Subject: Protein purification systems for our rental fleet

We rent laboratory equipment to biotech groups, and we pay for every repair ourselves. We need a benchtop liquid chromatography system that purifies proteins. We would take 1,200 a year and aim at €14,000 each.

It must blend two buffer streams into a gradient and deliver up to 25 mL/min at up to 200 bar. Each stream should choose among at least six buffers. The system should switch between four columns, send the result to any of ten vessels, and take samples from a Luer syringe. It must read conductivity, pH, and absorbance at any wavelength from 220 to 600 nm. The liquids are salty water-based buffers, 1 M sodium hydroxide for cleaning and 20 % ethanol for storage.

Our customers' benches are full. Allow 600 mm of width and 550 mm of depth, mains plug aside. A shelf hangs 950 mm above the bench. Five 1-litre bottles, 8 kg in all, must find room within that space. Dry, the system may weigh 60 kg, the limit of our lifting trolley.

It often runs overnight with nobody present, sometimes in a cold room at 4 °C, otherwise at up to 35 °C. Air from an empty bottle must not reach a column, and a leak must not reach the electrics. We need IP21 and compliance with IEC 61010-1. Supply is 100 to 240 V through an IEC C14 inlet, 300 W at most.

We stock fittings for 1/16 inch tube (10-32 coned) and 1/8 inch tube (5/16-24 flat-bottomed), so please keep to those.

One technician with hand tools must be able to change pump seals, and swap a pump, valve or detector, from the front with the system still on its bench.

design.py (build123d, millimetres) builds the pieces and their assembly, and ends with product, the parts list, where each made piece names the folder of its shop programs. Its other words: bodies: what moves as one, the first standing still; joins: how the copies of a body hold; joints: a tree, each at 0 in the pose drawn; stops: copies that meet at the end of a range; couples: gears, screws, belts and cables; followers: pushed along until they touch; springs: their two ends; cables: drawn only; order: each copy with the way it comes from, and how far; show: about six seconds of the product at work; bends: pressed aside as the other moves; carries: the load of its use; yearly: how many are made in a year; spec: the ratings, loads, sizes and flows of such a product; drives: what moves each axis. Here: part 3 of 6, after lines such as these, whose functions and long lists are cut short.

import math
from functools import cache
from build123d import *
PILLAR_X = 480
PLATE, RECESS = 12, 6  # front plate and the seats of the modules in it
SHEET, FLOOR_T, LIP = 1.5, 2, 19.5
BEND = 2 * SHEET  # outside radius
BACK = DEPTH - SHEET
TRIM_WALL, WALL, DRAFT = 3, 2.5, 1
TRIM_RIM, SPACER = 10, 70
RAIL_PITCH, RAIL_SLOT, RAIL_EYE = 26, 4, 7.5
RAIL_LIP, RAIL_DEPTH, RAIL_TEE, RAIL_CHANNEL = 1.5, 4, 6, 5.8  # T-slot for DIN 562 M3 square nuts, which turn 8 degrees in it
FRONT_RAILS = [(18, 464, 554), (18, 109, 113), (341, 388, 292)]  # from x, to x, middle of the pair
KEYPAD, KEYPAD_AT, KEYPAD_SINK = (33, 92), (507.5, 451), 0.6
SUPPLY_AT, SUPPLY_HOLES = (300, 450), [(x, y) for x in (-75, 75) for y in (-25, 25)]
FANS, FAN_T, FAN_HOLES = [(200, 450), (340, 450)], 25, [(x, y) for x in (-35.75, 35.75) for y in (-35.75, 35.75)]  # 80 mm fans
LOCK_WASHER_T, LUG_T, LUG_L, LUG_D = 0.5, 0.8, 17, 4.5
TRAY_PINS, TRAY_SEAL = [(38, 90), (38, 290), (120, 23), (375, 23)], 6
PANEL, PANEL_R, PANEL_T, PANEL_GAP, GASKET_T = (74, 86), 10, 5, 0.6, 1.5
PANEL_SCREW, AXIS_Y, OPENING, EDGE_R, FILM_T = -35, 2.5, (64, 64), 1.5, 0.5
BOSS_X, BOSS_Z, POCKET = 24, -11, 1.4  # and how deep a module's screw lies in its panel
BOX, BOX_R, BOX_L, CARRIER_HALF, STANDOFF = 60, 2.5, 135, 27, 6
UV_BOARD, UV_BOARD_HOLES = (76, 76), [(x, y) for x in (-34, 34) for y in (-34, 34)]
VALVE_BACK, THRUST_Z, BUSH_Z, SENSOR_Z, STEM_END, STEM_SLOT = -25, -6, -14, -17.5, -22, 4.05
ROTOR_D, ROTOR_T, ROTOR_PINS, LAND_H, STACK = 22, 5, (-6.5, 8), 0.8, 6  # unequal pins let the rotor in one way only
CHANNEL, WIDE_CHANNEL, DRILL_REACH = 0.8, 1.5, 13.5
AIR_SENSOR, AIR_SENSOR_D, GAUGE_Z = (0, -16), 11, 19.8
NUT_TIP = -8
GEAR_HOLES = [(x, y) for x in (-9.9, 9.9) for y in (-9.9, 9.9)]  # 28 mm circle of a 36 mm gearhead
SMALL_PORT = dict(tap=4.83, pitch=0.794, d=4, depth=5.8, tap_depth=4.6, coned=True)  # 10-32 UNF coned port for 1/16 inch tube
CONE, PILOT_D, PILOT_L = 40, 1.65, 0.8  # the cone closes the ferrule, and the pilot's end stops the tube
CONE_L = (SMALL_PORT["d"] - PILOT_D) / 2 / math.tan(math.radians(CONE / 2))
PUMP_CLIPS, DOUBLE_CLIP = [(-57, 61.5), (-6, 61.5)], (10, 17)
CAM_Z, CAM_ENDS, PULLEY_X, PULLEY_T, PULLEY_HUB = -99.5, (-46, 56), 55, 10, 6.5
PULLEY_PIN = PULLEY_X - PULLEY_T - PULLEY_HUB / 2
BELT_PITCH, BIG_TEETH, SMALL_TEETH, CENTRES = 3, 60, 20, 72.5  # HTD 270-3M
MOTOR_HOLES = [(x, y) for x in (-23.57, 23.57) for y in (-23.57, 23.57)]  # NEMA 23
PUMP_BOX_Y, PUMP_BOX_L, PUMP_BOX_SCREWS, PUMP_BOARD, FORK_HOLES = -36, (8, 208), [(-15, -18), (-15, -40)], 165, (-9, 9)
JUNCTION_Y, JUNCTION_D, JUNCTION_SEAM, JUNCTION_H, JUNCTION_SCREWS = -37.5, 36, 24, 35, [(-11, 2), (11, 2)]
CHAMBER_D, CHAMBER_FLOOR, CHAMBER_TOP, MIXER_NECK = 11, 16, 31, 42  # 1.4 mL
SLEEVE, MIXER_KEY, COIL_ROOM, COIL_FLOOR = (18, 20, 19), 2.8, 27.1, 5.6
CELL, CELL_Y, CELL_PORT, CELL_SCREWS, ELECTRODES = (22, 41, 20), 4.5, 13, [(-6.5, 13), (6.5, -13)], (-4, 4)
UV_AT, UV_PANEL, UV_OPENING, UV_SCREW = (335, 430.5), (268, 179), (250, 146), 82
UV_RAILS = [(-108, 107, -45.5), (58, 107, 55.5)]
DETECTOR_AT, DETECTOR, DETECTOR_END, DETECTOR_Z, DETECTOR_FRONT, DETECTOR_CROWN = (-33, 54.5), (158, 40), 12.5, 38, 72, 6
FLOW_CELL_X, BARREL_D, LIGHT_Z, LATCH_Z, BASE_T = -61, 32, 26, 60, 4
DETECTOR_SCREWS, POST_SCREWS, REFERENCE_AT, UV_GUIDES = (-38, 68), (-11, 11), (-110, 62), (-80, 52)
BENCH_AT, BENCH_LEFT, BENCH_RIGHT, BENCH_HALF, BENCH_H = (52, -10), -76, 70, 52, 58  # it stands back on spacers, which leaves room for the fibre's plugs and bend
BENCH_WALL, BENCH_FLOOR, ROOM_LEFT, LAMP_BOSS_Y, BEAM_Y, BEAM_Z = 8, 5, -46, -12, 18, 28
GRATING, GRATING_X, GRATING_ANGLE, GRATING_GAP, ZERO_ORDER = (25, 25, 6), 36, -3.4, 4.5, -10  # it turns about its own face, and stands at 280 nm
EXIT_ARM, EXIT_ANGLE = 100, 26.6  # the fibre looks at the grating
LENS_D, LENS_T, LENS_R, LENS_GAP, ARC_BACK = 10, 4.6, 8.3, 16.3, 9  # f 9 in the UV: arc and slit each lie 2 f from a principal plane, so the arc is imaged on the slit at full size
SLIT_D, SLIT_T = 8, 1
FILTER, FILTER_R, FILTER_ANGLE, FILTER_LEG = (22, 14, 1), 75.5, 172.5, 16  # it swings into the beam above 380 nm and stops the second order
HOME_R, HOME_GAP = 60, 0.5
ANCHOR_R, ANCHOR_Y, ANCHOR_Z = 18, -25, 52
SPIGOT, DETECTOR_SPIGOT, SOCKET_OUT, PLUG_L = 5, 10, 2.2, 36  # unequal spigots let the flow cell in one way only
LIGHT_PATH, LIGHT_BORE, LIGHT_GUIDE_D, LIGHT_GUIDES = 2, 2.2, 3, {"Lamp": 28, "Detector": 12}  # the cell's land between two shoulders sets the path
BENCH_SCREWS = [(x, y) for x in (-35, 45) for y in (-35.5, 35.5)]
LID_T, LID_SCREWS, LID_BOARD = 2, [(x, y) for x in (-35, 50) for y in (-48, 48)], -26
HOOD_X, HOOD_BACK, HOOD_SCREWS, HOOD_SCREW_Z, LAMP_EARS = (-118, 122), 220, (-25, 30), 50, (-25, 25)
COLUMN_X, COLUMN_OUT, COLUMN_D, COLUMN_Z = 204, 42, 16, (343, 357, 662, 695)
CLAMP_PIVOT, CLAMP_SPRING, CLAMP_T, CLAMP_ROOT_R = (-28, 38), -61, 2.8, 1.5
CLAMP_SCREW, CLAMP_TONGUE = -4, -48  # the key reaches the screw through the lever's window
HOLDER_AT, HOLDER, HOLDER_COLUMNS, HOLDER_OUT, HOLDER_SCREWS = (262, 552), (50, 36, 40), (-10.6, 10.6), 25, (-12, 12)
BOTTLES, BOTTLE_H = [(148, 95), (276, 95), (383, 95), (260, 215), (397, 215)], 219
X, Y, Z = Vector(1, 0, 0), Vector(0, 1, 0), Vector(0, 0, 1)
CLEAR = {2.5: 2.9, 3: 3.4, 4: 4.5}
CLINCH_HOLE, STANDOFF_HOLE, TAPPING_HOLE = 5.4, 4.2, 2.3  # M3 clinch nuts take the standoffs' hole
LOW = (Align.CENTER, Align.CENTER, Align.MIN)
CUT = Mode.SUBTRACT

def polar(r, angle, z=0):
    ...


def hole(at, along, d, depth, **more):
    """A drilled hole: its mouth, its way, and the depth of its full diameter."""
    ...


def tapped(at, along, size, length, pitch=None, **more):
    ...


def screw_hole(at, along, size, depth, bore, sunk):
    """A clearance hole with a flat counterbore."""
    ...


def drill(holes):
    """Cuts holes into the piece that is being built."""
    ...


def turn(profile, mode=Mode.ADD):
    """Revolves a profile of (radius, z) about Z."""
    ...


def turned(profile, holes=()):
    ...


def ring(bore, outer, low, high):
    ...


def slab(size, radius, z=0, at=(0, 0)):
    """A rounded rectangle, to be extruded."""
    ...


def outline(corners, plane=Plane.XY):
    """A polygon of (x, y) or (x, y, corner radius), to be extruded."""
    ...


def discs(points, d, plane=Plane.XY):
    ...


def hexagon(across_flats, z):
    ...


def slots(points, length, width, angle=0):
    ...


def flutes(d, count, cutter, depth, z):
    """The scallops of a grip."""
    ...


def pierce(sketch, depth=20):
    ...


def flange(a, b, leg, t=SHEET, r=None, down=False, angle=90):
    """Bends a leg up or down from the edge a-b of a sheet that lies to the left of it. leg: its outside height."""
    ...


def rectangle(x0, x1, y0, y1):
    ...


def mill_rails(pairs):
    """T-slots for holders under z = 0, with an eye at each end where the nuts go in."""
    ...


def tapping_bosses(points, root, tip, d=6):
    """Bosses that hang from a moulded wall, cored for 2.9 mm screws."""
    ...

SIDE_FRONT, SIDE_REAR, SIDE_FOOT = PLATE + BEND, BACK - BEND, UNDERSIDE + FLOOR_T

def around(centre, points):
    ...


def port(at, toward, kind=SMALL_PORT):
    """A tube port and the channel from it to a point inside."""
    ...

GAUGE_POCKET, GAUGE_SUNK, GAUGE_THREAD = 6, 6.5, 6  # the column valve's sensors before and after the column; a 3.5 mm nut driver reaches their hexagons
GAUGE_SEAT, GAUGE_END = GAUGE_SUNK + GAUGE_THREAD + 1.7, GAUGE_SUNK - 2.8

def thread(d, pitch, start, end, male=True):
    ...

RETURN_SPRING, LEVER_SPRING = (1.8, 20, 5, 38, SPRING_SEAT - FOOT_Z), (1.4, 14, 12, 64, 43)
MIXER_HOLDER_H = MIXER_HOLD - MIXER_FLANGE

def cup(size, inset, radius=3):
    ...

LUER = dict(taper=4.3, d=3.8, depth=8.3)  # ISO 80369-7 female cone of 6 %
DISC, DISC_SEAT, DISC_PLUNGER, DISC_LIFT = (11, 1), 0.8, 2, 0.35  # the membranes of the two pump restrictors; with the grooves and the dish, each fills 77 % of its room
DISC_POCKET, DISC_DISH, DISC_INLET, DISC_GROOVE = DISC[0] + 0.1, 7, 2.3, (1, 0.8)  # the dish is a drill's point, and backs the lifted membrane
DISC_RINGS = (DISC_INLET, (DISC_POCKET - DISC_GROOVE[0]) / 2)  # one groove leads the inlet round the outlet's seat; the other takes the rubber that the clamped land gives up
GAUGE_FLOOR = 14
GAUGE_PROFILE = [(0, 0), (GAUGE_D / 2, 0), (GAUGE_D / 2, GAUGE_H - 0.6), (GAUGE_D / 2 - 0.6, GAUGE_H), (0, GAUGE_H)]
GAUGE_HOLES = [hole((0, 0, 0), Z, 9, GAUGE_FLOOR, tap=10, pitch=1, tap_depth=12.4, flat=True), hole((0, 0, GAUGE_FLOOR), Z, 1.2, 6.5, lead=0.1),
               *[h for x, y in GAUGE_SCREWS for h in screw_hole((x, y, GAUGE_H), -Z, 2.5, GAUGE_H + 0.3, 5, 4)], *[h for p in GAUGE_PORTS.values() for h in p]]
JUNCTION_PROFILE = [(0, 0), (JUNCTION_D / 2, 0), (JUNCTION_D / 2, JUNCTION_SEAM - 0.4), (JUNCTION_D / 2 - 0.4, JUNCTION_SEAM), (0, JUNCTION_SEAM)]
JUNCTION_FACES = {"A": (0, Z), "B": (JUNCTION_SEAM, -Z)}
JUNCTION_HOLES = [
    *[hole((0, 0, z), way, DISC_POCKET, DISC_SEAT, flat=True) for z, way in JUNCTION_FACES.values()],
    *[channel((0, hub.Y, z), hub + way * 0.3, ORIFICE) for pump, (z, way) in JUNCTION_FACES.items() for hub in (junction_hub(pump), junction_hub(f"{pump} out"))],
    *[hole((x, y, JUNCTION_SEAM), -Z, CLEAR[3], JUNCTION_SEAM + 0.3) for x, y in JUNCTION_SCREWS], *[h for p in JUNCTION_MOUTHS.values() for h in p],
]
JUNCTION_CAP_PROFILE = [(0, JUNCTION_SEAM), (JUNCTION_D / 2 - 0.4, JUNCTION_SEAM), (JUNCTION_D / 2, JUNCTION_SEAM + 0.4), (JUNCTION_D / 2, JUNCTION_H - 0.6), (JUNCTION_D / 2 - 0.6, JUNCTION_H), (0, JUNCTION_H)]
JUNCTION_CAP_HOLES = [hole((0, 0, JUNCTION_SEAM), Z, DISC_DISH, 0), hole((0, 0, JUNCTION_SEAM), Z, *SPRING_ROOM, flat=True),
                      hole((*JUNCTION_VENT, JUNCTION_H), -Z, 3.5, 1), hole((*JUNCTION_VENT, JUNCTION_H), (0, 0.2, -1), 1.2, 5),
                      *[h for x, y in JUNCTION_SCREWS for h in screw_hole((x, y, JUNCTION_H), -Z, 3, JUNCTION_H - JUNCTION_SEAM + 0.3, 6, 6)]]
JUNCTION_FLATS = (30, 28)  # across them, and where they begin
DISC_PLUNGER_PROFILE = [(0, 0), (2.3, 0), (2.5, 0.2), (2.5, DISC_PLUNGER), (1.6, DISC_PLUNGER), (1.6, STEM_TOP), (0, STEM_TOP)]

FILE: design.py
def make_gauge_head():
    return turned(GAUGE_PROFILE, GAUGE_HOLES)


def make_junction():
    width, depth = DISC_GROOVE
    with BuildPart() as part:
        turn(JUNCTION_PROFILE)
        for z, way in JUNCTION_FACES.values():
            for r in DISC_RINGS:
                turn(ring(2 * r - width, 2 * r + width, z, z + way.Z * (DISC_SEAT + depth)), CUT)
        drill(JUNCTION_HOLES)
    return part.part

def make_junction_cap():
    with BuildPart() as part:
        turn(JUNCTION_CAP_PROFILE)
        for side in (-1, 1):
            extrude(slab((10, JUNCTION_D), 0, JUNCTION_FLATS[1], (side * (JUNCTION_FLATS[0] / 2 + 5), 0)), 10, mode=CUT)
        drill(JUNCTION_CAP_HOLES)
    return part.part


def make_junction_membrane():
    return turned(ring(0, DISC[0], 0, DISC[1]))


def make_junction_plunger():
    return turned(DISC_PLUNGER_PROFILE)


# ======================================================================== UV monitor
FLOW_CELL_AT = (DETECTOR_AT[0] + FLOW_CELL_X, DETECTOR_AT[1])
FIBRE_THREAD = dict(d=5.65, tap=6.35, pitch=0.706)  # 1/4-36 for an SMA 905 fibre socket
UV_PANEL_HOLES = [
    *[h for y in (-UV_SCREW, UV_SCREW) for h in screw_hole((0, y, 0), -Z, 4, PANEL_T + 0.2, 8.6, POCKET)],
    hole((*DETECTOR_AT, 0), -Z, 12.1, PLATE + 0.2), hole((*FLOW_CELL_AT, 0), -Z, 12.1, SPIGOT + 0.2, flat=True),
    *[hole((*at, -PLATE), Z, depth=9.5, tap_depth=8.2, **FIBRE_THREAD) for at in (FLOW_CELL_AT, REFERENCE_AT)],
    *[hole((DETECTOR_AT[0] + x, DETECTOR_AT[1], 0), -Z, CLEAR[4], PLATE + 0.2) for x in POST_SCREWS],
    *[tapped((x, y, -PLATE), Z, 4, 7) for x, y in around(BENCH_AT, BENCH_SCREWS)],
]


def make_uv_panel():
    with BuildPart() as part:
        extrude(slab(UV_PANEL, PANEL_R), -PANEL_T)
        fillet(part.faces().sort_by(Axis.Z)[-1].edges(), EDGE_R)
        extrude(slab((UV_OPENING[0] - 1, UV_OPENING[1] - 1), 6.5), -PLATE)  # enters the opening
        mill_rails(UV_RAILS)
        drill(UV_PANEL_HOLES)
    return part.part


BARREL = [(BARREL_D / 2 - 0.5, 0), (BARREL_D / 2, 0.5), (BARREL_D / 2, DETECTOR_Z - 0.5), (BARREL_D / 2 - 0.5, DETECTOR_Z)]
FLOW_CELL_PROFILE = [(0, -SPIGOT), (5.6, -SPIGOT), (6, 0.4 - SPIGOT), (6, 0), *BARREL,
                     (DETECTOR_SPIGOT / 2, DETECTOR_Z), (DETECTOR_SPIGOT / 2, DETECTOR_Z + 3.4), (DETECTOR_SPIGOT / 2 - 0.4, DETECTOR_Z + 3.8), (0, DETECTOR_Z + 3.8)]
FLOW_CELL_PORTS = [port((0, side * BARREL_D / 2, LIGHT_Z), (0, side * 0.8, LIGHT_Z)) for side in (1, -1)]
GUIDE_SEAT, GUIDE_GLAND, GUIDE_NOSE = (LIGHT_GUIDE_D + 0.05, 1), (4.6, 1.4), 2.6  # from each shoulder outward: the rod's seat, its O-ring's gland, its screw
GUIDE_THREAD, GUIDE_CAP, GUIDE_WINDOW, GUIDE_SLOT = (7, 0.75, 8), 2, 2.4, (1, 0.8)
SHOULDERS = {"Lamp": (LIGHT_Z - LIGHT_PATH / 2, -Z, -SPIGOT), "Detector": (LIGHT_Z + LIGHT_PATH / 2, Z, DETECTOR_Z + 3.8)}  # height, way out, and the cell's end there


def guide_bore(shoulder, out, end):
    (d, pitch, length), above = GUIDE_THREAD, lambda distance: Z * shoulder + out * distance
    gland = GUIDE_SEAT[1] + GUIDE_GLAND[1]
    return [hole(Z * end, -out, d - pitch, round(abs(end - shoulder) - gland, 1), tap=d, pitch=pitch, tap_depth=length + 2.5, flat=True),
            hole(above(gland), -out, *GUIDE_GLAND, flat=True), hole(above(GUIDE_SEAT[1]), -out, *GUIDE_SEAT, flat=True)]


def guide_screw_profile(end):
    """z = 0 is the cell's shoulder."""
    (d, _, length), top = GUIDE_THREAD, LIGHT_GUIDES[end] + GUIDE_CAP
    return [(0, GUIDE_NOSE), (3, GUIDE_NOSE), (3, top - length - 0.5), (d / 2, top - length), (d / 2, top - 0.5), (3, top), (0, top)]


def guide_screw_holes(end):
    return [hole((0, 0, GUIDE_NOSE), Z, GUIDE_SEAT[0], LIGHT_GUIDES[end] - GUIDE_NOSE, flat=True), hole((0, 0, LIGHT_GUIDES[end] + GUIDE_CAP), -Z, GUIDE_WINDOW, GUIDE_CAP + 0.3)]


def guide_screw_thread(end):
    (d, pitch, length), top = GUIDE_THREAD, LIGHT_GUIDES[end] + GUIDE_CAP
    return thread(d, pitch, top, top - length)


FLOW_CELL_HOLES = [*[h for end in SHOULDERS.values() for h in guide_bore(*end)], hole((0, 0, SHOULDERS["Detector"][0]), -Z, LIGHT_BORE, LIGHT_PATH + 0.3), *FLOW_CELL_PORTS[0], *FLOW_CELL_PORTS[1]]
LATCH_TOP, LATCH_IN, LATCH_GRIP, LATCH_L = LATCH_Z + 5, 5, 8, 17  # the latch's tip stands in the post's groove, so it holds when it is not tight
POST_PROFILE = [(3, -8), (5.6, -8), (6, -7.6), (6, 0), *BARREL, (6, DETECTOR_Z), (6, LATCH_Z - 2.1), (LATCH_IN, LATCH_Z - 2.1), (LATCH_IN, LATCH_Z + 2.1), (6, LATCH_Z + 2.1),
                (6, LATCH_TOP - 0.5), (5.5, LATCH_TOP), (3, LATCH_TOP)]
POST_HOLES = [tapped((x, 0, 0), Z, 4, 9.5, lead=0.2) for x in POST_SCREWS]
LATCH_PROFILE = [(0, 0), (1.5, 0), (2, 0.5), (2, LATCH_GRIP), (7, LATCH_GRIP), (7.5, LATCH_GRIP + 0.5),
                 *[point for z in (10.5, 13.5) for point in ((7.5, z), (6.7, z), (6.7, z + 1), (7.5, z + 1))], (7.5, LATCH_L - 0.5), (7, LATCH_L), (0, LATCH_L)]
LATCH_THREAD, LATCH_FLUTES, LATCH_FLUTES_Z = thread(4, 0.7, 0, LATCH_GRIP - 1.3), (15, 16, 3, 0.4), 11


def make_flow_cell():
    return turned(FLOW_CELL_PROFILE, FLOW_CELL_HOLES)


def guide_screw(end):
    """It presses a light guide on its shoulder, and closes the O-ring's gland."""
    with BuildPart() as part:
        turn(guide_screw_profile(end))
        extrude(slab((GUIDE_SLOT[0], 8), 0, LIGHT_GUIDES[end] + GUIDE_CAP), -GUIDE_SLOT[1], mode=CUT)
        drill(guide_screw_holes(end))
    return part.part


def make_lamp_guide_screw():
    return guide_screw("Lamp")


def make_detector_guide_screw():
    return guide_screw("Detector")


def make_detector_post():
    return turned(POST_PROFILE, POST_HOLES)


def make_detector_latch():
    with BuildPart() as part:
        turn(LATCH_PROFILE)
        extrude(flutes(*LATCH_FLUTES, LATCH_FLUTES_Z), LATCH_L, mode=CUT)
    return part.part


def oval(inset, z):
    """The detector's outline: two long arcs that run into round ends."""
    end, half = DETECTOR_END - inset, DETECTOR[1] / 2 - inset
    x = DETECTOR[0] / 2 - DETECTOR_END
    long = (x**2 + (half - end) ** 2) / (2 * (half - end)) + end
    lean = math.asin(x / (long - end))
    u, v = x + end * math.sin(lean), end * math.cos(lean)
    with BuildSketch(Plane.XY.offset(z)) as sketch:
        with BuildLine():
            for s in (-1, 1):
                ThreePointArc((s * u, s * v), (0, s * half), (-s * u, s * v))
                ThreePointArc((-s * u, s * v), (-s * (x + end), 0), (-s * u, -s * v))
        make_face()
    return sketch.sketch


BASE_TOP = DETECTOR_Z + BASE_T
DETECTOR_BASE_HOLES = [
    hole((0, 0, LATCH_TOP), -Z, 12.1, LATCH_TOP + 0.3 - DETECTOR_Z), hole((FLOW_CELL_X, 0, BASE_TOP), -Z, DETECTOR_SPIGOT + 0.1, BASE_T + 0.3),
    *[hole((x, 0, BASE_TOP), -Z, 3.2, BASE_T + 0.3) for x in DETECTOR_SCREWS],
    tapped((0, -11, LATCH_Z), Y, 4, 6.5),
]


def make_detector_base():
    with BuildPart() as part:
        extrude(oval(0, DETECTOR_Z), BASE_T)
        extrude(slab((20, 22), 3, BASE_TOP), LATCH_TOP - BASE_TOP)
        drill(DETECTOR_BASE_HOLES)
    return part.part


@cache
def detector_body(inset):
    radius = (DETECTOR[0] / 2) ** 2 / (2 * DETECTOR_CROWN)
    with BuildPart() as part:
        extrude(oval(inset, BASE_TOP), DETECTOR_FRONT - BASE_TOP + 1, taper=DRAFT)
        with Locations((0, 0, DETECTOR_FRONT - radius)):
            Cylinder(radius - inset, 60, rotation=(90, 0, 0), mode=Mode.INTERSECT)
        fillet([e for e in part.edges() if e.bounding_box().min.Z > BASE_TOP + 5], 3 - inset)
    return part.part


def latch_notch():
    with BuildPart() as part:
        extrude(slab((18, 16), 3, LATCH_Z - 8.5, (0, -19.5)), 25, taper=-3)
    return part.part


def make_detector_cover():
    with BuildPart() as part:
        add(detector_body(0))
        add(detector_body(2), mode=CUT)
        for x in DETECTOR_SCREWS:
            tapping_bosses([(x, 0)], DETECTOR_FRONT - 2 - DETECTOR_CROWN * (2 * x / DETECTOR[0]) ** 2, BASE_TOP, 5.6)
        add(latch_notch(), mode=CUT)
    return part.part


def lens_sag(r):
    return LENS_R - math.sqrt(LENS_R**2 - r**2)


PIVOT, EXIT_WAY = Vector(GRATING_X, BEAM_Y), polar(1, EXIT_ANGLE)
EXIT_AT, LAMP_AT = PIVOT + Z * BEAM_Z - EXIT_WAY * EXIT_ARM, Vector(BENCH_LEFT, BEAM_Y, BEAM_Z)
LENS_BACK, SLIT_BORE = LENS_GAP - ARC_BACK + LENS_T, SLIT_D + 0.1  # the depth of the lens's back behind the lamp's face, and the diameter of the slit's bore
SLIT_BACK = LENS_BACK + LENS_GAP + SLIT_T / 2
HOLDER_TOP_Z = BENCH_H + LID_T - GRATING_GAP  # where the grating's holder begins, above the bench's foot
# The holder, with z down from there and x back from the grating's face: a hub, a seat plate that hangs on a thin neck, and a stiff leg behind it.
HOLDER_W, HUB_FRONT, HUB_H, SEAT_T, SEAT_END, NECK_T, TILT_GAP, LEG_BACK, LEG_END = 16, -11, 13, 5, 44.5, 1.2, 4.4, 22.5, 45.5
GRATING_Z, PULL_Z, PUSH_Z, SHAFT_SCREW_Z, HOOK_Z = HOLDER_TOP_Z - BEAM_Z, 31, 39, 9.5, HOLDER_TOP_Z - ANCHOR_Z
SEAT_FRONT, SEAT_BACK, LEDGE_PINS, SHAFT_FLAT, ACCESS_D = GRATING[2], GRATING[2] + SEAT_T, (-5, 5), 3.5, 12
LEDGE_PIN_Z = GRATING_Z + GRATING[0] / 2 + 1.25
ARM_SCREWS = [Vector((SEAT_BACK + TILT_GAP + LEG_BACK) / 2, y, LEG_END) for y in (-4.5, 4.5)]
ARM_REACH = FILTER_R - BEND
VANE_ANGLE = math.degrees(math.atan2(FILTER[0] / 2, ARM_REACH))  # the arm's radial edge comes over the home sensor at the zero order, and no steel lies over it above that
HOME_AT = PIVOT + polar(HOME_R, VANE_ANGLE - FILTER_ANGLE - GRATING_ANGLE - ZERO_ORDER, HOLDER_TOP_Z - LEG_END - SHEET - HOME_GAP)
ACCESS_AT = Vector(BENCH_RIGHT, BEAM_Y + 2, HOLDER_TOP_Z - (PULL_Z + PUSH_Z) / 2)  # the key's way to the tilt screws
LAMP_HOLES = [hole(LAMP_AT, X, LENS_D + 0.1, round(LENS_BACK - lens_sag(SLIT_BORE / 2), 2), flat=True), hole(LAMP_AT, X, SLIT_BORE, SLIT_BACK, flat=True),
              hole(LAMP_AT, X, 6, ROOM_LEFT - BENCH_LEFT + 0.3), *[tapped(LAMP_AT + Y * y, X, 3, 5) for y in LAMP_EARS]]
BENCH_HOLES = [
    *[hole((x, y, 0), Z, CLEAR[4], BENCH_FLOOR + 0.3) for x, y in BENCH_SCREWS], tapped((HOME_AT.X, HOME_AT.Y, 0), Z, 5, BENCH_FLOOR + 1.7),
    *[tapped((x, y, BENCH_H), -Z, 3, 8) for x, y in LID_SCREWS], *LAMP_HOLES,
]
BENCH_WALL_HOLES = [
    hole(EXIT_AT, EXIT_WAY, depth=BENCH_WALL + 4, tap_depth=BENCH_WALL + 2.5, **FIBRE_THREAD), hole(ACCESS_AT, -X, ACCESS_D, BENCH_WALL + 0.3),
    *[tapped((x, side * BENCH_HALF, HOOD_SCREW_Z), (0, -side, 0), 3, BENCH_WALL + 1) for x in HOOD_SCREWS for side in (-1, 1)],
]


def facet(y, inset=0):
    """The x of the wall that stands square to the exit beam."""
    return EXIT_AT.X + (inset - (y - EXIT_AT.Y) * EXIT_WAY.Y) / EXIT_WAY.X


def make_optical_bench():  # z runs back from its spacers, y down
    half, right = BENCH_HALF - BENCH_WALL, BENCH_RIGHT - BENCH_WALL
    knee = EXIT_AT.Y + (BENCH_WALL - (ROOM_LEFT - EXIT_AT.X) * EXIT_WAY.X) / EXIT_WAY.Y
    with BuildPart() as part:
        extrude(outline([(BENCH_RIGHT, -BENCH_HALF), (BENCH_RIGHT, BENCH_HALF), (BENCH_LEFT, BENCH_HALF), (BENCH_LEFT, LAMP_BOSS_Y), (facet(LAMP_BOSS_Y), LAMP_BOSS_Y, 9), (facet(-BENCH_HALF), -BENCH_HALF)]), BENCH_H)
        extrude(outline([(right, -half, 9), (right, half, 9), (ROOM_LEFT, half, 9), (ROOM_LEFT, knee, 9), (facet(-half, BENCH_WALL), -half, 9)], Plane.XY.offset(BENCH_FLOOR)), BENCH_H, mode=CUT)
        drill(BENCH_HOLES + BENCH_WALL_HOLES)
    return part.part


ANCHOR = (GRATING_X - ANCHOR_R, ANCHOR_Y)


def make_bench_lid():
    with BuildPart() as part:
        extrude(slab((BENCH_RIGHT - BENCH_LEFT, 2 * BENCH_HALF), 2, at=((BENCH_RIGHT + BENCH_LEFT) / 2, 0)), LID_T)
        pierce(discs([(GRATING_X, BEAM_Y)], 22.1))
        pierce(discs([*LID_SCREWS, *around((GRATING_X, BEAM_Y), GEAR_HOLES), ANCHOR], 3.2))
        pierce(discs(around((LID_BOARD, 0), UV_BOARD_HOLES), STANDOFF_HOLE))
    return part.part


GRATING_HOLDER_HOLES = [
    hole((0, 0, 0), Z, 8.01, HUB_H + 1, ream=True), *[tapped((HUB_FRONT, 0, z), X, 3, 8) for z in (HOOK_Z, SHAFT_SCREW_Z)], *[tapped(p, -Z, 3, 6) for p in ARM_SCREWS],
    *[hole((SEAT_FRONT, y, LEDGE_PIN_Z), X, 2.48, SEAT_T + 1, ream=True) for y in LEDGE_PINS], tapped((SEAT_FRONT, 0, PULL_Z), X, 3, SEAT_T + 1),
    hole((LEG_BACK, 0, PULL_Z), -X, CLEAR[3], LEG_BACK - SEAT_BACK - TILT_GAP + 0.3), tapped((LEG_BACK, 0, PUSH_Z), -X, 3, LEG_BACK - SEAT_BACK - TILT_GAP + 1),
]


def make_grating_holder():  # a push and a pull screw tilt the seat plate on its neck by half a degree each way, and lock each other
    neck, leg, r = SEAT_BACK - NECK_T, SEAT_BACK + TILT_GAP, TILT_GAP / 2 - 0.05
    with BuildPart() as part:
        extrude(outline([(HUB_FRONT, 0), (LEG_BACK, 0), (LEG_BACK, LEG_END), (leg, LEG_END), (leg, HUB_H - r, r), (SEAT_BACK, HUB_H - r, r), (SEAT_BACK, SEAT_END), (SEAT_FRONT, SEAT_END),
                         (SEAT_FRONT, HUB_H + TILT_GAP), (neck, HUB_H + TILT_GAP, r), (neck, HUB_H, r), (HUB_FRONT, HUB_H)], Plane.XZ), HOLDER_W / 2, both=True)
        drill(GRATING_HOLDER_HOLES)
    return part.part


def make_filter_arm():
    half, vane = FILTER[0] / 2, polar(45, -VANE_ANGLE)
    with BuildPart() as part:
        extrude(outline([(ARM_REACH, -half), (ARM_REACH, half), (vane.X, -vane.Y), (-23, -vane.Y, 3), (-23, -half, 3), (-8, -half), (10, vane.Y), (vane.X, vane.Y)]), SHEET)
        flange((ARM_REACH, -half), (ARM_REACH, half), FILTER_LEG, down=True)
        pierce(discs([tuple(p.rotate(Axis.Z, -FILTER_ANGLE))[:2] for p in ARM_SCREWS], 3.2))
    return part.part


BENCH_BACK = PLATE + SPACER
HOOD_LEG = HOOD_BACK - BENCH_BACK - HOOD_SCREW_Z


def make_uv_hood():  # its long lower leg slides on the bay's guides
    half, (x0, x1) = BENCH_HALF - SHEET, HOOD_X
    with BuildPart() as part:
        extrude(rectangle(x0, x1, -half, half), SHEET)
        flange((x0, -half), (x1, -half), HOOD_BACK - PLATE - 2)
        flange((x1, half), (x0, half), HOOD_LEG + 7)
        pierce(slots([(-100 + 12 * k, 0) for k in range(6)], 70, 5, 90))
        pierce(discs([(BENCH_AT[0] + x, HOOD_LEG) for x in HOOD_SCREWS], CLEAR[3], Plane.XZ), 60)
    return part.part


# ======================================================================== Holders
CLAMP_BODY_HOLES = [hole((CLAMP_PIVOT[0], 9, CLAMP_PIVOT[1]), -Y, 2.97, 18.5, ream=True)]
LEVER_HOLES = [hole((CLAMP_PIVOT[0], 5, CLAMP_PIVOT[1]), -Y, 3.1, 10.5)]
JAW_Z, PAD_Z = COLUMN_OUT + COLUMN_D / 2, CLAMP_T + LEVER_SPRING[4]
LEVER_UNDERSIDE = [(-90, PAD_Z), (-52, PAD_Z), (-46, PAD_Z - 1.5), (-18, PAD_Z - 1.5), (-7, JAW_Z), (4, JAW_Z), (18, JAW_Z - 9), (30, JAW_Z - 9)]


def make_clamp_body(drilled=True):
    x, z = CLAMP_PIVOT
    notch = COLUMN_OUT - COLUMN_D / math.sqrt(2)
    with BuildPart() as part:
        for side in (-1, 1):
            extrude(slab((56, 3.8), 0, at=(-14, side * 7)), z + 5, taper=0.6)
        extrude(outline([(-41, 0), (13, 0), (12.2, notch), (7.5, notch + 6), (6, notch + 6), (0, notch), (-7, notch + 7), (-18, notch + 7), (x + 3, z + 4.5, 2), (x - 3, z + 4.5, 2), (x - 6, z)], Plane.XZ),
                20, both=True, mode=Mode.INTERSECT)
        extrude(slab((86, 22), 4, at=(-28, 0)), CLAMP_T, taper=DRAFT)
        fillet([e for e in part.edges().filter_by(Axis.X) if abs(e.center().Z - CLAMP_T) < 0.01 and abs(e.center().Y) < 10], CLAMP_ROOT_R)  # the cheeks' roots
        with Locations((CLAMP_SPRING, 0, CLAMP_T - 1)):
            Cone(5.3, 5, 3.5, align=LOW)
        extrude(discs([(CLAMP_SPRING, 0)], 6, Plane.XY.offset(CLAMP_T)), 4, taper=-3, mode=CUT)
        extrude(slab((10, RAIL_SLOT - 0.3), 1, at=(CLAMP_TONGUE, 0)), -RAIL_LIP, taper=2)
        pierce(discs([(CLAMP_SCREW, 0)], CLEAR[3]), CLAMP_T)
        drill(CLAMP_BODY_HOLES if drilled else [])
    return part.part


def make_clamp_lever(drilled=True):
    half = [(-77, 11, 7), (-66, 15, 8), (-50, 15, 4), (-47, 11.5, 3), (-21, 11.5, 6), (-13, 18.5, 6), (16.5, 18.5, 8)]
    x, z = CLAMP_PIVOT
    with BuildPart() as part:
        extrude(outline([*[(u, -v, r) for u, v, r in half], *half[::-1]], Plane.XY.offset(JAW_Z - 10)), 16, taper=2)
        extrude(outline([*LEVER_UNDERSIDE, *[(u, v + 4) for u, v in LEVER_UNDERSIDE[::-1]]], Plane.XZ), 25, both=True, mode=Mode.INTERSECT)
        extrude(slab((8, 25), 2.5, JAW_Z - 6, (-4, 0)), 12, taper=-3, mode=CUT)  # shows the column
        extrude(slab((17, 25), 2.5, PAD_Z + 3.9, (-60.5, 0)), 0.9, taper=20)  # the thumb's pad
        extrude(slab((27, 5.4), 1, PAD_Z + 1.5, (-31, 0)), 5, taper=-5, mode=CUT)
        for side in (-1, 1):
            extrude(slab((10, 3), 0, PAD_Z, (x, side * 3.4)), z - PAD_Z - 4.5, taper=0.6)
        with Locations((CLAMP_SPRING, 0, PAD_Z - 2)):
            Cone(5, 5.3, 3, align=LOW)
            Cone(3.1, 3, 2, align=LOW, mode=CUT)
        drill(LEVER_HOLES if drilled else [])
    return part.part


HOLDER_SCREW_OUT = 9
HOLDER_HOLES = [*[hole((x, HOLDER[1] / 2, HOLDER_OUT), -Y, 19.3, 3, flat=True) for x in HOLDER_COLUMNS], hole((0, HOLDER[1] / 2, HOLDER_SCREW_OUT), -Y, CLEAR[3], 3)]
BRACKET_TOP = HOLDER[1] / 2 - 2.15
BRACKET_RAIL = FRONT_RAILS[0][2] - RAIL_PITCH / 2 - HOLDER_AT[1]


def make_column_holder(drilled=True):
    with BuildPart() as part:
        add(cup(HOLDER, 0))
        add(cup(HOLDER, 2), mode=CUT)
        drill(HOLDER_HOLES if drilled else [])
    return part.part


def make_holder_bracket():
    with BuildPart() as part:
        extrude(rectangle(-19, 19, -BRACKET_TOP + 0.3, BRACKET_TOP - BEND), SHEET)
        flange((19, BRACKET_TOP - BEND), (-19, BRACKET_TOP - BEND), 14)
        pierce(discs([(x, BRACKET_RAIL) for x in HOLDER_SCREWS], CLEAR[3]), 2)
        pierce(discs([(0, HOLDER_SCREW_OUT)], STANDOFF_HOLE, Plane.XZ.offset(-BRACKET_TOP)), 2)
    return part.part


# ======================================================================== Bought parts
SCREW_HEADS = {"ISO7380": {3: (5.7, 1.65), 4: (7.6, 2.2)}, "ISO4762": {2.5: (4.5, 2.5), 3: (5.5, 3), 4: (7, 4)}, "TAPPING": {2.9: (5.5, 2.4)}}


def screw(name):
    """A screw by its standard's name, such as ISO7380 M4x8."""
    standard, size = name.split()
    d, length = map(float, size.lstrip("M").split("x"))
    r, top, key = d / 2, 0, 0.62 * d
    shank = [(0, -length), (0.3, -length), (r, 2.3 - length)] if standard == "TAPPING" else [(0, -length), (0.78 * r, -length), (r, 0.12 * d - length)]
    if standard in SCREW_HEADS:
        across, top = SCREW_HEADS[standard][d]
        crown = {"ISO7380": [(1, 0.15), (0.9, 0.4), (0.7, 0.75), (0.42, 1)], "ISO4762": [(1, 0.9), (0.9, 1)], "TAPPING": [(1, 0.58), (0.65, 1)]}[standard]
        head = [(r, 0), (across / 2, 0), *[(across / 2 * u, top * v) for u, v in crown], (0, top)]
    else:
        head = [(r, -0.62 * d), (1.12 * d, 0), (0, 0)] if standard == "ISO10642" else [(r, 0), (0, 0)]
    with BuildPart() as part:
        turn(shank + head)
        extrude(hexagon(key * (0.8 if standard == "ISO4026" else 1), top), -0.42 * d, mode=CUT)
    return part.part


def dowel(d, length):
    return turned([(0, 0), (0.4 * d, 0), (d / 2, 0.1 * d), (d / 2, length - 0.1 * d), (0.4 * d, length), (0, length)])


def block(size, radius=0, z=0, holes=()):
    with BuildPart() as part:
        extrude(slab(size[:2], radius, z), size[2])
        drill(holes)
    return part.part


def o_ring(bore, cord):
    with BuildPart() as part:
        Torus((bore + cord) / 2, cord / 2)
    return part.part


def clinch_nut(bore, shank, body, height):
    return turned([(bore / 2, -0.9), (shank / 2, -0.9), (shank / 2, 0), (body / 2, 0), (body / 2, height), (bore / 2, height)])


def clinch_stud(d, length):
    return turned([(0, 0), (d / 2, 0), (d / 2, length - 0.12 * d), (0.39 * d, length), (0, length)])


def bought_toothed_washer():
    with BuildPart() as part:
        turn(ring(4.3, 8, 0, LOCK_WASHER_T))
        extrude(flutes(8, 12, 1, 0.7, 0), LOCK_WASHER_T, mode=CUT)
    return part.part


def bought_ring_lug():
    with BuildPart() as part:
        turn(ring(0, 8, 0, LUG_T))
        extrude(rectangle(0, LUG_L - 2, -1.5, 1.5), LUG_T)
        extrude(discs([(0, LUG_D / 2)], LUG_D, Plane.YZ.offset(LUG_L)), -8)
        pierce(discs([(0, 0)], 4.3))
    return part.part


def bought_spacer():
    with BuildPart() as part:
        extrude(hexagon(7, 0), SPACER)
        turn(ring(0, 4, SPACER, SPACER + 5.5))
        drill([hole((0, 0, 0), Z, 4, 11)])
    return part.part


def bought_nut(bore=4, across_flats=7, height=3.2):
    with BuildPart() as part:
        extrude(hexagon(across_flats, 0), height)
        pierce(discs([(0, 0)], bore))
    return part.part


def bought_square_nut():
    return block((5.5, 5.5, 1.8), 0.8, holes=[hole((0, 0, 0), Z, 3, 3)])


def bought_foot():
    with BuildPart() as part:
        turn([(0, 0), (15.5, 0), (16.5, 1), (16.5, 8), (15, 9.5), (4, 10), (4, 38), (0, 38)])
        extrude(flutes(33, 12, 8, 0.8, 0), 10, mode=CUT)
    return part.part


def marker_sleeve(bore, outer, length, waist):
    half = [(outer / 2 - waist, 0.2 * length), (outer / 2, 0.27 * length), (outer / 2, length / 2 - 0.5), (outer / 2 - 0.5, length / 2), (bore / 2, length / 2)]
    return turned([*half, *[(r, -z) for r, z in half[::-1]]])


def bought_keypad():
    return block((*KEYPAD, 1.6), 2)


def bought_key():
    with BuildPart() as part:
        extrude(slab((13, 13), 2), 0.5)
        extrude(slab((10.5, 10.5), 1, 0.2), 1, mode=CUT)
    return part.part


def bought_fan():
    with BuildPart() as part:
        extrude(slab((80, 80), 4), FAN_T)
        extrude(discs([(0, 0)], 76, Plane.XY.offset(3)), FAN_T, mode=CUT)
        with BuildSketch():
            Circle(38)
            Rectangle(80, 4, mode=CUT)
            Rectangle(4, 80, mode=CUT)
        extrude(amount=3, mode=CUT)
        turn(ring(0, 32, 0, 22))
        for k in range(7):
            with Locations(Rot(0, 0, 360 * k / 7) * Pos(25, 0, 13) * Rot(40, 0, 0)):
                Box(22, 20, 1)
        drill([hole((x, y, 0), Z, 4.3, FAN_T + 1) for x, y in FAN_HOLES])
    return part.part


def barbs(width):
    """The catches of a snap-in housing, which spring out behind the sheet."""
    for side in (-1, 1):
        x = side * width / 2
        extrude(outline([(x - side, -SHEET), (x + side * 0.5, -SHEET), (x, -SHEET - 4), (x - side, -SHEET - 4)], Plane.XZ), 2.5, both=True)


def socket(face, body, mouth):
    """A panel socket: its bezel on z = 0, its body behind."""
    with BuildPart() as part:
        extrude(slab(face, 2), 2)
        extrude(slab(body[:2], 2), -body[2])
        barbs(body[0])
        extrude(slab(mouth[:2], 1.5, 2), -mouth[2], mode=CUT)
    return part.part


def bought_mains_inlet():
    with BuildPart() as part:
        extrude(slab((32, 52), 2), 2)
        extrude(slab((28, 48), 1), -30)
        barbs(28)
        extrude(outline([(-12, -21), (12, -21), (12, -9), (7, -4), (-7, -4), (-12, -9)], Plane.XY.offset(2)), -16, mode=CUT)
        extrude(slab((20, 12), 1, 2, (0, 15)), 3)
    return part.part


def bought_gearmotor():
    with BuildPart() as part:
        turn([(0, -36), (18, -36), (18, 0), (11, 0), (11, 2), (4.05, 2), (4.05, -8), (0, -8)])
        extrude(slab((35, 35), 5, -36), -30)
        drill([hole((x, y, 0), -Z, 3, 7) for x, y in GEAR_HOLES])
    return part.part


def bought_gearmotor_shaft():
    with BuildPart() as part:
        turn([(0, -7.95), (4, -7.95), (4, 11.5), (3.5, 12), (0, 12)])
        for side in (-1, 1):
            extrude(slab((4, 9), 0, 4.5, (side * 4, 0)), 8, mode=CUT)
    return part.part


def bought_grating_motor_shaft():
    with BuildPart() as part:
        turn([(0, -7.95), (4, -7.95), (4, 17.5), (3.5, 18), (0, 18)])
        extrude(slab((2, 8), 0, 6, (-SHAFT_FLAT - 1, 0)), 13, mode=CUT)
    return part.part


def disc_springs(outer, t, count):
    """Single discs, face to face and back to back, at their fitted height."""
    pitch, inner, rim = STACK / count, 5.1, outer / 2
    with BuildPart() as part:
        for k in range(count):
            low, high = k * pitch, (k + 1) * pitch - t
            a, b = (high, low) if k % 2 == 0 else (low, high)
            turn([(inner, a), (inner + 0.4, a), (rim - 0.4, b), (rim, b), (rim, b + t), (rim - 0.4, b + t), (inner + 0.4, a + t), (inner, a + t)])
    return part.part


def bought_lock_nut():
    with BuildPart() as part:
        add(bought_nut())
        turn([(2, 3.2), (3.3, 3.2), (2.8, 5), (2, 5)])
    return part.part


def bought_snap_ring():
    with BuildPart() as part:
        turn(ring(11.05, 14, -1, 0))
        pierce(slab((4, 1.5), 0, at=(6, 0)))
    return part.part


def bought_pump_motor():
    with BuildPart() as part:
        extrude(slab((57, 57), 4), -5)
        extrude(outline([(a * u, b * v) for a, b, order in ((1, 1, 1), (-1, 1, -1), (-1, -1, 1), (1, -1, -1)) for u, v in [(28.5, 18.5), (18.5, 18.5), (18.5, 28.5)][::order]], Plane.XY.offset(-5)), -37)
        turn(ring(0, 38.1, 0, 1.6))
        drill([hole((0, 0, 1.6), -Z, 6.45, 21.6, flat=True), *[hole((x, y, 0), -Z, 5, 5, flat=True) for x, y in MOTOR_HOLES]])
    return part.part


def bought_pump_motor_shaft():
    with BuildPart() as part:
        turn([(0, -19.95), (3.175, -19.95), (3.175, 23.5), (2.7, 24), (0, 24)])
        extrude(slab((4, 8), 0, 8, (4.7, 0)), 17, mode=CUT)
    return part.part


def pulley_d(teeth):
    return round(teeth * BELT_PITCH / math.pi - 0.76, 2)


def pulley(teeth, bore, hub, cross, flanged=False):
    with BuildPart() as part:
        turn(ring(bore, pulley_d(teeth), 0, PULLEY_T))
        extrude(flutes(pulley_d(teeth), teeth, 1.7, 1.2, 0), PULLEY_T, mode=CUT)
        turn(ring(bore, hub, PULLEY_T, PULLEY_T + PULLEY_HUB))
        for z in (-1, PULLEY_T) if flanged else ():
            turn(ring(bore, pulley_d(teeth) + 5, z, z + 1))
        drill([cross])
    return part.part


def bought_belt():
    big, small = pulley_d(BIG_TEETH) / 2, pulley_d(SMALL_TEETH) / 2
    lean = math.degrees(math.acos((big - small) / CENTRES))
    with BuildPart() as part:
        for t, mode in ((1.3, Mode.ADD), (0, CUT)):
            a, b = polar(big + t, lean), polar(small + t, lean) + X * CENTRES
            mirrored = lambda p: Vector(p.X, -p.Y)
            edges = [Edge.make_three_point_arc(a, (-big - t, 0), mirrored(a)), Edge.make_line(mirrored(a), mirrored(b)),
                     Edge.make_three_point_arc(mirrored(b), (CENTRES + small + t, 0), b), Edge.make_line(b, a)]
            extrude(Face(Wire(edges)), 9, dir=Z, mode=mode)
    return part.part


def bought_light_fork():
    with BuildPart() as part:
        extrude(slab((8, 25), 2), 2)
        extrude(slab((12, 6), 0), 14)
        extrude(slab((3.5, 8), 0, 6), 10, mode=CUT)
        drill([hole((0, y, 2), -Z, 3.2, 3) for y in FORK_HOLES])
    return part.part


def check_valve(across_flats, hex_from, top, socket_depth):
    """Its nose is a PEEK face seal, which lands on the flat floor of the head's port."""
    with BuildPart() as part:
        turn([(0.75, -10), (2.25, -10), (2.25, -9.5), (4.4, -9.5), (4.4, -7.5), (5, -7.5), (5, 0.5), (6, 0.5), (6, top), (3, top), (3, top - socket_depth), (0.75, top - socket_depth)])
        with BuildSketch(Plane.XY.offset(hex_from)):
            RegularPolygon(across_flats / 2, 6, major_radius=False)
            Circle(5, mode=CUT)
        extrude(amount=top - hex_from)
    return part.part


def port_nose(kind, bore):
    """The end of a fitting, from its bore to its thread: a ferrule's cone, or a flat face."""
    r, depth, run_out = kind["d"] / 2 - 0.05, kind["depth"], 0.6 - kind["tap_depth"]
    tip = [(bore / 2, -depth - 0.85 * CONE_L), (r - 0.85 * (kind["d"] - PILOT_D) / 2, -depth - 0.85 * CONE_L)] if kind.get("coned") else [(bore / 2, -depth)]
    return [*tip, (r, -depth), (r, run_out), (kind["tap"] / 2, run_out)]

def connector(kind, shank_top, head_d, head_top, nose, bore):
    r = kind["tap"] / 2
    with BuildPart() as part:
        turn([*port_nose(kind, bore), (r, shank_top), (head_d / 2 - 1, shank_top), (head_d / 2, shank_top + 1), (head_d / 2, head_top), (r + 0.5, head_top), (r + 0.3, head_top + nose), (bore / 2, head_top + nose)])
        extrude(flutes(head_d, 10, 2, 0.5, shank_top), head_top, mode=CUT)
    return part.part


def bought_luer_adapter():
    with BuildPart() as part:
        turn([*port_nose(SMALL_PORT, CHANNEL), (SMALL_PORT["tap"] / 2, 2), (4.5, 2), (5, 2.5), (5, 7), (3.3, 8), (3.3, 15), (3.9, 15), (3.9, 16), (CHANNEL / 2, 16)])
        drill([hole((0, 0, 16), -Z, **LUER)])
    return part.part


def bought_transducer():
    with BuildPart() as part:
        turn([(0, 0), (5, 0), (5, 11.5), (4.4, 11.5), (4.4, GAUGE_FLOOR - 0.5), (2.5, GAUGE_FLOOR - 0.5), (2.5, GAUGE_FLOOR), (0, GAUGE_FLOOR)])
        extrude(hexagon(8, 0), -5)
    return part.part


def bought_column_gauge():
    nose = -GAUGE_SUNK - GAUGE_THREAD
    with BuildPart() as part:
        turn([(0, -GAUGE_SEAT), (0.9, -GAUGE_SEAT), (1.2, 0.3 - GAUGE_SEAT), (1.2, nose), (1.5, nose), (1.5, -GAUGE_END), (0, -GAUGE_END)])
        extrude(hexagon(3.5, -GAUGE_END), -2.5)
    return part.part


def bought_inlet_boot():
    with BuildPart() as part:
        extrude(slab((31, 51), 2.5, -7), -27)
        extrude(slab((26.5, 46.5), 1, -7), -25.5, mode=CUT)
        extrude(slab((10, 28), 4.5, -30, (0, -7)), -5, mode=CUT)
    return part.part


SMALL_TIP, LARGE_TIP, HUB_MIDDLE = 15, 14.5, PULLEY_X - PULLEY_PIN


def port_thread(kind):
    return thread(kind["tap"], kind["pitch"], 2, 0.6 - kind["tap_depth"])


def with_port(profile, *mouths):
    return turned(profile, [hole((0, 0, z), (0, 0, way), **SMALL_PORT) for z, way in mouths])


def socket_thread(z, way):
    return thread(SMALL_PORT["tap"], SMALL_PORT["pitch"], z, z + way * SMALL_PORT["tap_depth"], False)


def bought_bottle():
    top, wall = BOTTLE_H - 3, 3
    with BuildPart() as part:
        for t, mode in ((0, Mode.ADD), (wall, CUT)):
            revolve(outline([(0, t), (50.5 - t, t, 9 - t), (50.5 - t, 140 - t / 3, 22 - t), (21 - t, 182 - t / 3, 4 + t), (21 - t, top), (0, top)], Plane.XZ), Axis.Z, mode=mode)
        turn(ring(40, 46, 186, 190))
        with Locations((0, 0, 131)):
            Torus(49.8, 1.5)  # the bead under the shoulder
    return part.part


def bought_bottle_cap():
    with BuildPart() as part:
        turn([(21, -23), (24, -23), (24, -18), (23.3, -17), (22.5, 1.5), (21, 3), (9, 3), (9, 0), (21, 0)])
        extrude(flutes(46, 24, 3, 1, -16), 20, mode=CUT)
    return part.part


def bought_rinse_clip():
    with BuildPart() as part:
        with BuildSketch():
            Circle(15.2)
            with Locations((18.4, 0)):
                Rectangle(1.2, 14)
            with Locations((16, -4), (16, 4)):
                Rectangle(5, 1.2)
            Circle(13.8, mode=CUT)
            with Locations((-14, 0)):
                Rectangle(14, 40, mode=CUT)
        extrude(amount=10)
    return part.part


def bought_tube_clip():
    with BuildPart() as part:
        extrude(slab((8, 9), 1.5), 2)
        extrude(outline([(-4, 1), (-2.5, 1), (-2.5, 7.5), (3, 7.5), (3, 9), (-4, 9)], Plane.YZ), 2.5, both=True)
    return part.part


def bought_double_clip():
    with BuildPart() as part:
        extrude(slab(DOUBLE_CLIP, 1.5), 2)
        half = [(0.75, 1), (0.75, 7.5), (5.5, 7.5), (5.5, 6.5), (7, 6.5), (7, 9)]
        extrude(outline([*half, *[(-y, z) for y, z in half[::-1]]], Plane.YZ), 3, both=True)
    return part.part


def bought_stirrer():
    with BuildPart() as part:
        turn(ring(2.5, CHAMBER_D - 0.2, 0, 4))
        extrude(flutes(CHAMBER_D, 4, 5, 3, 0), 4, mode=CUT)
    return part.part


def bought_slit():
    with BuildPart() as part:
        turn(ring(0, SLIT_D, 0, SLIT_T))
        pierce(slab((2, 0.5), 0))
    return part.part


def bought_condenser():
    rim, sag = LENS_D / 2, lens_sag(LENS_D / 2)
    with BuildPart() as part:
        with BuildSketch(Plane.XZ):
            with BuildLine():
                RadiusArc((0, 0), (rim, sag), -LENS_R)
                Line((rim, sag), (rim, LENS_T - sag))
                RadiusArc((rim, LENS_T - sag), (0, LENS_T), -LENS_R)
                Line((0, LENS_T), (0, 0))
            make_face()
        revolve(axis=Axis.Z)
    return part.part


def sma_socket(flange_d, flange_t):
    r = FIBRE_THREAD["tap"] / 2
    return turned([(0, -9), (r, -9), (r, 0), (flange_d / 2, 0), (flange_d / 2, flange_t), (r, flange_t), (r, 14), (0, 14)])


def bought_fibre_plug():
    with BuildPart() as part:
        extrude(hexagon(8, 9), 8)
        turn([(0, 17), (2.8, 17), (2.8, 25), (1.8, PLUG_L), (0, PLUG_L)])
        extrude(discs([(0, 0)], FIBRE_THREAD["tap"]), 14, mode=CUT)
    return part.part


def bought_lamp():
    with BuildPart() as part:
        extrude(slab((42, 42), 2), 98)
        extrude(slab((42, 57), 3), 4)
        drill([hole((0, y, 4), -Z, CLEAR[3], 5) for y in LAMP_EARS])
    return part.part


def unit(name, finish, grams, *threads, **more):
    return {"bought": name, "finish": finish, "grams": grams, **({"threads": list(threads)} if threads else {}), **more}


GREY, RED, BLACK, WHITE = "#d2d3d5", "#8f1416", "#1b1b1d", "#f0f0f0"
ALUMINIUM, BENT_ALUMINIUM, STEEL, ZINC_STEEL = "aluminium 6061-T6", "aluminium 5052-H32", "steel DC01", "galvanised steel DX51D"
PEEK = "PPSU"
TITANIUM, FOAM = "titanium grade 2", "foam"  # closed-cell EPDM
SCREWS = ["ISO7380 M3x5", "ISO7380 M3x6", "ISO7380 M3x8", "ISO7380 M3x10", "ISO7380 M3x16", "ISO7380 M4x6", "ISO7380 M4x8", "ISO7380 M4x10", "ISO7380 M4x12", "ISO7380 M4x20", "ISO7380 M4x35", "ISO10642 M4x12",
          "ISO4762 M2.5x30", "ISO4762 M3x16", "ISO4762 M3x30", "ISO4762 M3x35", "ISO4762 M4x16", "ISO4762 M4x50", "ISO4762 M4x60", "ISO4026 M3x6", "ISO4026 M3x10", "TAPPING 2.9x9.5", "TAPPING 2.9x22"]
SCREW_KINDS = {"ISO7380": "Button screw", "ISO10642": "Countersunk screw", "ISO4762": "Cap screw", "ISO4026": "Set screw", "TAPPING": "Tapping screw"}
GEARMOTOR = "stepper gearmotor 24 V 0.7 A, NEMA 14 with planetary gearhead 51:1, 3 N m"
GEAR_THREADS = [thread(3, 0.5, (x, y, 0), (x, y, -7), False) for x, y in GEAR_HOLES]
GRATING_MOTOR = f"{GEARMOTOR}, round shaft 8 x 18 with a flat"
PUMP_MOTOR = "stepper motor 24 V 1.4 A, NEMA 23, 0.55 N m"
STIRRER = "magnetic stirrer motor 24 V 2 W: coil ring with PTFE-coated magnet"
THRUST = "stainless needle thrust bearing AXK 1024 with two washers AS 1024"
KEYS = "membrane keypad 5 V with run and pause keys and two light bars"
TALL, SHORT, TRAP = "chromatography column 10/300", "chromatography column 5 mL", "chromatography column 1 mL, 10-32 UNF"
CENTRIFUGE = "centrifuge tube 50 mL with cap"
HEAD_Z0, HEAD_Z1 = COLUMN_Z[2] - COLUMN_Z[1], COLUMN_Z[3] - COLUMN_Z[1]
FOOT_Z0 = COLUMN_Z[0] - COLUMN_Z[1]

MARKERS = {"Blue": ("#2aa4dc", (3.4, 6.5, 19, 0.4)), "Yellow": ("#d8dc4a", (3.4, 6.5, 19, 0.4)), "White": (WHITE, (1.8, 4, 15, 0))}  # bore, outside, length, depth of the waist

# Each bought piece: how it is listed, and its shape.
BOUGHT = {
    **{f"{SCREW_KINDS[s.split()[0]]} {s.split()[1]}": ({"bought": s, "finish": "stainless steel"}, lambda s=s: screw(s)) for s in SCREWS},
    "Clinch nut": ({"bought": "CLINCH M4"}, lambda: clinch_nut(4, CLINCH_HOLE, 7.9, 2)),
    "Small clinch nut": ({"bought": "CLINCH M3"}, lambda: clinch_nut(3, STANDOFF_HOLE, 6.3, 1.5)),
    "Tray pin": (unit("knurled self-clinching locating pin 6 x 12", "stainless steel", 2.9),
                 lambda: turned([(0, -0.6), (4, -0.6), (4, 0), (3.28, 0), (3.28, SHEET), (3, SHEET), (3, 10.5), (2, 12), (0, 12)])),
    "Rear tray seal": (unit("self-adhesive EPDM lip seal 6 mm, 460 long", "black rubber", 8, material="rubber EPDM"), lambda: block((PILLAR_X - LIP - 1, TRAY_SEAL, TRAY_SEAL))),
    "Side tray seal": (unit("self-adhesive EPDM lip seal 6 mm, 362 long", "black rubber", 6, material="rubber EPDM"), lambda: block((TRAY_SEAL, BACK - TRAY_SEAL - SIDE_FRONT, TRAY_SEAL))),
    "Inlet boot": (unit("insulating boot for an IEC 60320 inlet module", "black rubber", 9, material="rubber"), bought_inlet_boot),
    "Foot nut": (unit("weld nut DIN 929 M8", "zinc steel", 5, thread(8, 1.25, -0.9, 5.5, False)), lambda: clinch_nut(8, 10.5, 12.7, 5.5)),
    "Standoff": ({"bought": f"STANDOFF M3x{STANDOFF}"}, lambda: turned(ring(3, STANDOFF_HOLE, 0, STANDOFF))),
    "Insert": ({"bought": "INSERT M4x6"}, lambda: turned(ring(4, 5, -6, 0))),
    "Small nut": ({"bought": "ISO4032 M3", "finish": "stainless steel"}, lambda: bought_nut(3, 5.5, 2.4)),
    "Lock nut": ({"bought": "ISO10511 M4"}, bought_lock_nut),
    "Rail stud": ({"bought": "STUD M3x12"}, lambda: clinch_stud(3, 12)),
    "Earth stud": ({"bought": "STUD M4x12"}, lambda: clinch_stud(4, 12)),
    "Toothed washer": (unit("toothed lock washer DIN 6798 A 4.3", "zinc steel", 0.14), bought_toothed_washer),
    "Ring lug": (unit("crimp ring lug DIN 46234 4-2.5", "zinc steel", 0.8, material="copper"), bought_ring_lug),
    "Plate bush": (unit("split rubber cable bush 4 x 10 x 12", "black rubber", 0.9, material="rubber"), lambda: turned(ring(4, 10, -PLATE, 0))),
    "Spacer": (unit("hexagon spacer M4 x 70, male and female", "zinc steel", 22, thread(4, 0.7, SPACER, SPACER + 5.5), thread(4, 0.7, 0, 11, False)), bought_spacer),
    "Rail nut": (unit("square thin nut DIN 562 M3", "stainless steel", 0.3, thread(3, 0.5, 0, 1.8, False)), bought_square_nut),
    "Foot": (unit("levelling foot M8 x 30 with locking patch, 33 mm rubber pad", f"{BLACK} plastic", 35, thread(8, 1.25, 10, 38)), bought_foot),
    "Grommet": (unit("open rubber grommet for a 24 mm hole", "black rubber", 2, material="rubber"), lambda: turned([(10, -2), (14, -2), (14, 0), (12, 0), (12, SHEET), (14, SHEET), (14, 3.5), (10, 3.5)])),
    "Power supply": (unit("enclosed power supply 100-240 V to 24 V 300 W with fuse and fan", "aluminium", 900, *[thread(4, 0.7, (x, y, 0), (x, y, 6), False) for x, y in SUPPLY_HOLES]),
                     lambda: block((215, 115, 30), holes=[hole((x, y, 0), Z, 4, 6) for x, y in SUPPLY_HOLES])),
    "Fan": (unit("fan 80 x 25, 24 V 2 W", f"{BLACK} plastic", 85), bought_fan),
    "Mains inlet": (unit("IEC 60320 C14 snap-in inlet 250 V 6 A with two-pole switch, fuse and filter", f"{BLACK} plastic", 60), bought_mains_inlet),
    "Network socket": (unit("RJ45 snap-in panel coupler", f"{BLACK} plastic", 10), lambda: socket((19, 21), (15, 17, 28), (11.7, 8, 14))),
    "Bus socket": (unit("D-sub 9 snap-in panel socket", "zinc steel", 8), lambda: socket((31, 13), (20, 11, 12), (16.5, 8, 6))),
    "Keypad": (unit(KEYS, f"{BLACK} plastic", 8), bought_keypad),
    "Key": (unit(KEYS, "#8f9a92 plastic", 0.2), bought_key),
    "Light bar": (unit(KEYS, "white plastic", 0.1), lambda: block((16, 3, 0.4), 1.4)),
    "Gearmotor": (unit(GEARMOTOR, "steel", 440, *GEAR_THREADS), bought_gearmotor),
    "Gearmotor shaft": (unit(GEARMOTOR, "steel", 6), bought_gearmotor_shaft),
    "Grating motor": (unit(GRATING_MOTOR, "steel", 440, *GEAR_THREADS), bought_gearmotor),
    "Grating motor shaft": (unit(GRATING_MOTOR, "steel", 10), bought_grating_motor_shaft),
    "Valve bush": (unit("sintered bronze bush 10 x 12 x 8", "bronze", 2), lambda: turned(ring(10.02, 12.04, 0, THRUST_Z - BUSH_Z))),
    "Thrust washer": (unit(THRUST, "stainless steel", 3), lambda: turned(ring(10.4, 24, 0, 1))),
    "Thrust cage": (unit(THRUST, "stainless steel", 6), lambda: turned(ring(10, 24, 1, 4))),
    "Disc springs": (unit("six stainless disc springs DIN 2093 B20, 20 x 10.2 x 0.8, in series, pressed from 8.1 to 6: 660 N", "stainless steel", 9), lambda: disc_springs(20, 0.8, 6)),
    "Strong disc springs": (unit("four stainless disc springs DIN 2093 23 x 10.2 x 1.25, in series, pressed from 7.6 to 6: 1960 N", "stainless steel", 13), lambda: disc_springs(23, 1.25, 4)),
    "Shaft seal": ({"bought": "ORING 22.5x1.5", "material": "rubber EPDM"}, lambda: o_ring(22.5, 1.5)),
    "Stator washer": (unit("small washer ISO 7092 M3", "stainless steel", 0.1), lambda: turned(ring(3.2, 6, 0, 0.5))),
    "Column gauge": (unit("miniature titanium pressure sensor 25 MPa 5 V, M3 x 0.5, hexagon 3.5, with face seal and lead", "stainless steel", 0.3, thread(3, 0.5, 0.3 - GAUGE_SUNK, -GAUGE_SUNK - GAUGE_THREAD)),
                     bought_column_gauge),
    "Gauge plug": (unit("blanking plug 6 mm", f"{BLACK} plastic", 0.1, material="TPE"), lambda: turned(ring(0, GAUGE_POCKET + 0.1, -1.2, -0.2))),
    "Luer adapter": (unit("PEEK adapter 10-32 UNF to female Luer", f"{BLACK} plastic", 1, port_thread(SMALL_PORT)), bought_luer_adapter),
    "Valve pin": ({"bought": "ISO2338 2.5x6", "finish": "stainless steel", "material": "stainless steel 304"}, lambda: dowel(2.5, 6)),
    "Magnet ring": (unit("encoder magnet ring 10 x 20 x 4", "#444444 plastic", 6), lambda: turned(ring(10, 20, 0, 4))),
    "Angle sensor": (unit("Hall angle sensor 5 V, M5 barrel", "stainless steel", 3, thread(5, 0.8, 0, 18)), lambda: turned(ring(0, 5, 0, 19))),
    "Air sensor": (unit("ultrasonic air sensor 5 V", "#333335 plastic", 2), lambda: turned(ring(0, AIR_SENSOR_D - 0.1, 0, 9))),
    "pH socket": (unit("SMB panel socket, M6 x 0.5", "stainless steel", 2, thread(6, 0.5, 0, -8)), lambda: turned([(0, -8), (3, -8), (3, 0), (4, 0), (4, 1), (2.5, 1), (2.5, 8), (0, 8)])),
    "Socket nut": (unit("thin nut M6 x 0.5", "stainless steel", 0.4, thread(6, 0.5, 0, 2, False)), lambda: bought_nut(6, 8, 2)),
    "pH electrode": (unit("pH electrode 12 mm with lead", f"{BLACK} plastic", 25),
                     lambda: turned([(0, -15), (4, -15), (6, -12.5), *[(r, NUT_TIP + z) for r, z in ((6, -1.05), (5.5, -1.05), (5.5, 0), (6, 0))], (6, 18), (7.5, 18), (7.5, 44), (4.5, 45), (2, 68), (0, 68)])),
    "Electrode ring": (unit("PEEK snap ring 11 x 14 x 1", f"{BLACK} plastic", 0.1, flexible=True), bought_snap_ring),
    "Electrode seal": ({"bought": "ORING 11.5x1.5", "material": "rubber FKM"}, lambda: o_ring(11.5, 1.5)),
    "Mixer seal": ({"bought": "ORING 8.5x1.5", "material": "rubber FKM"}, lambda: o_ring(8.5, 1.5)),  # bought in 90 Shore A: it bridges the gap that opens as the neck swells under pressure
    "Mixer filter": (unit("inline filter disc 8 mm, 10 micron", "white plastic", 0.1), lambda: turned(ring(0, 8.08, 0, 1.5))),
    "Stirrer coils": (unit(STIRRER, "copper", 25), lambda: turned(ring(SLEEVE[1] + 0.2, COIL_ROOM - 0.1, 0, MIXER_HOLDER_H - COIL_FLOOR))),
    "Stirrer": (unit(STIRRER, "white plastic", 1), bought_stirrer),
    "Thermistor": (unit("NTC thermistor 10 k, 2.4 mm probe", "stainless steel", 0.3), lambda: turned(ring(0, 2.4, -3, CELL_PORT))),
    "Pressure transducer": (unit("titanium pressure transducer 25 MPa 5 V, M10 x 1, with face seal", "stainless steel", 9, thread(10, 1, 0, 11.5)), bought_transducer),
    "Mixer pin": ({"bought": "ISO2338 2x8", "finish": "blackened steel", "material": "stainless steel 304"}, lambda: dowel(2, 8)),
    "Monitor pin": ({"bought": "ISO2338 5x22", "finish": "stainless steel"}, lambda: dowel(5, 22)),
    "Pump motor": (unit(PUMP_MOTOR, f"{BLACK} paint", 490), bought_pump_motor),
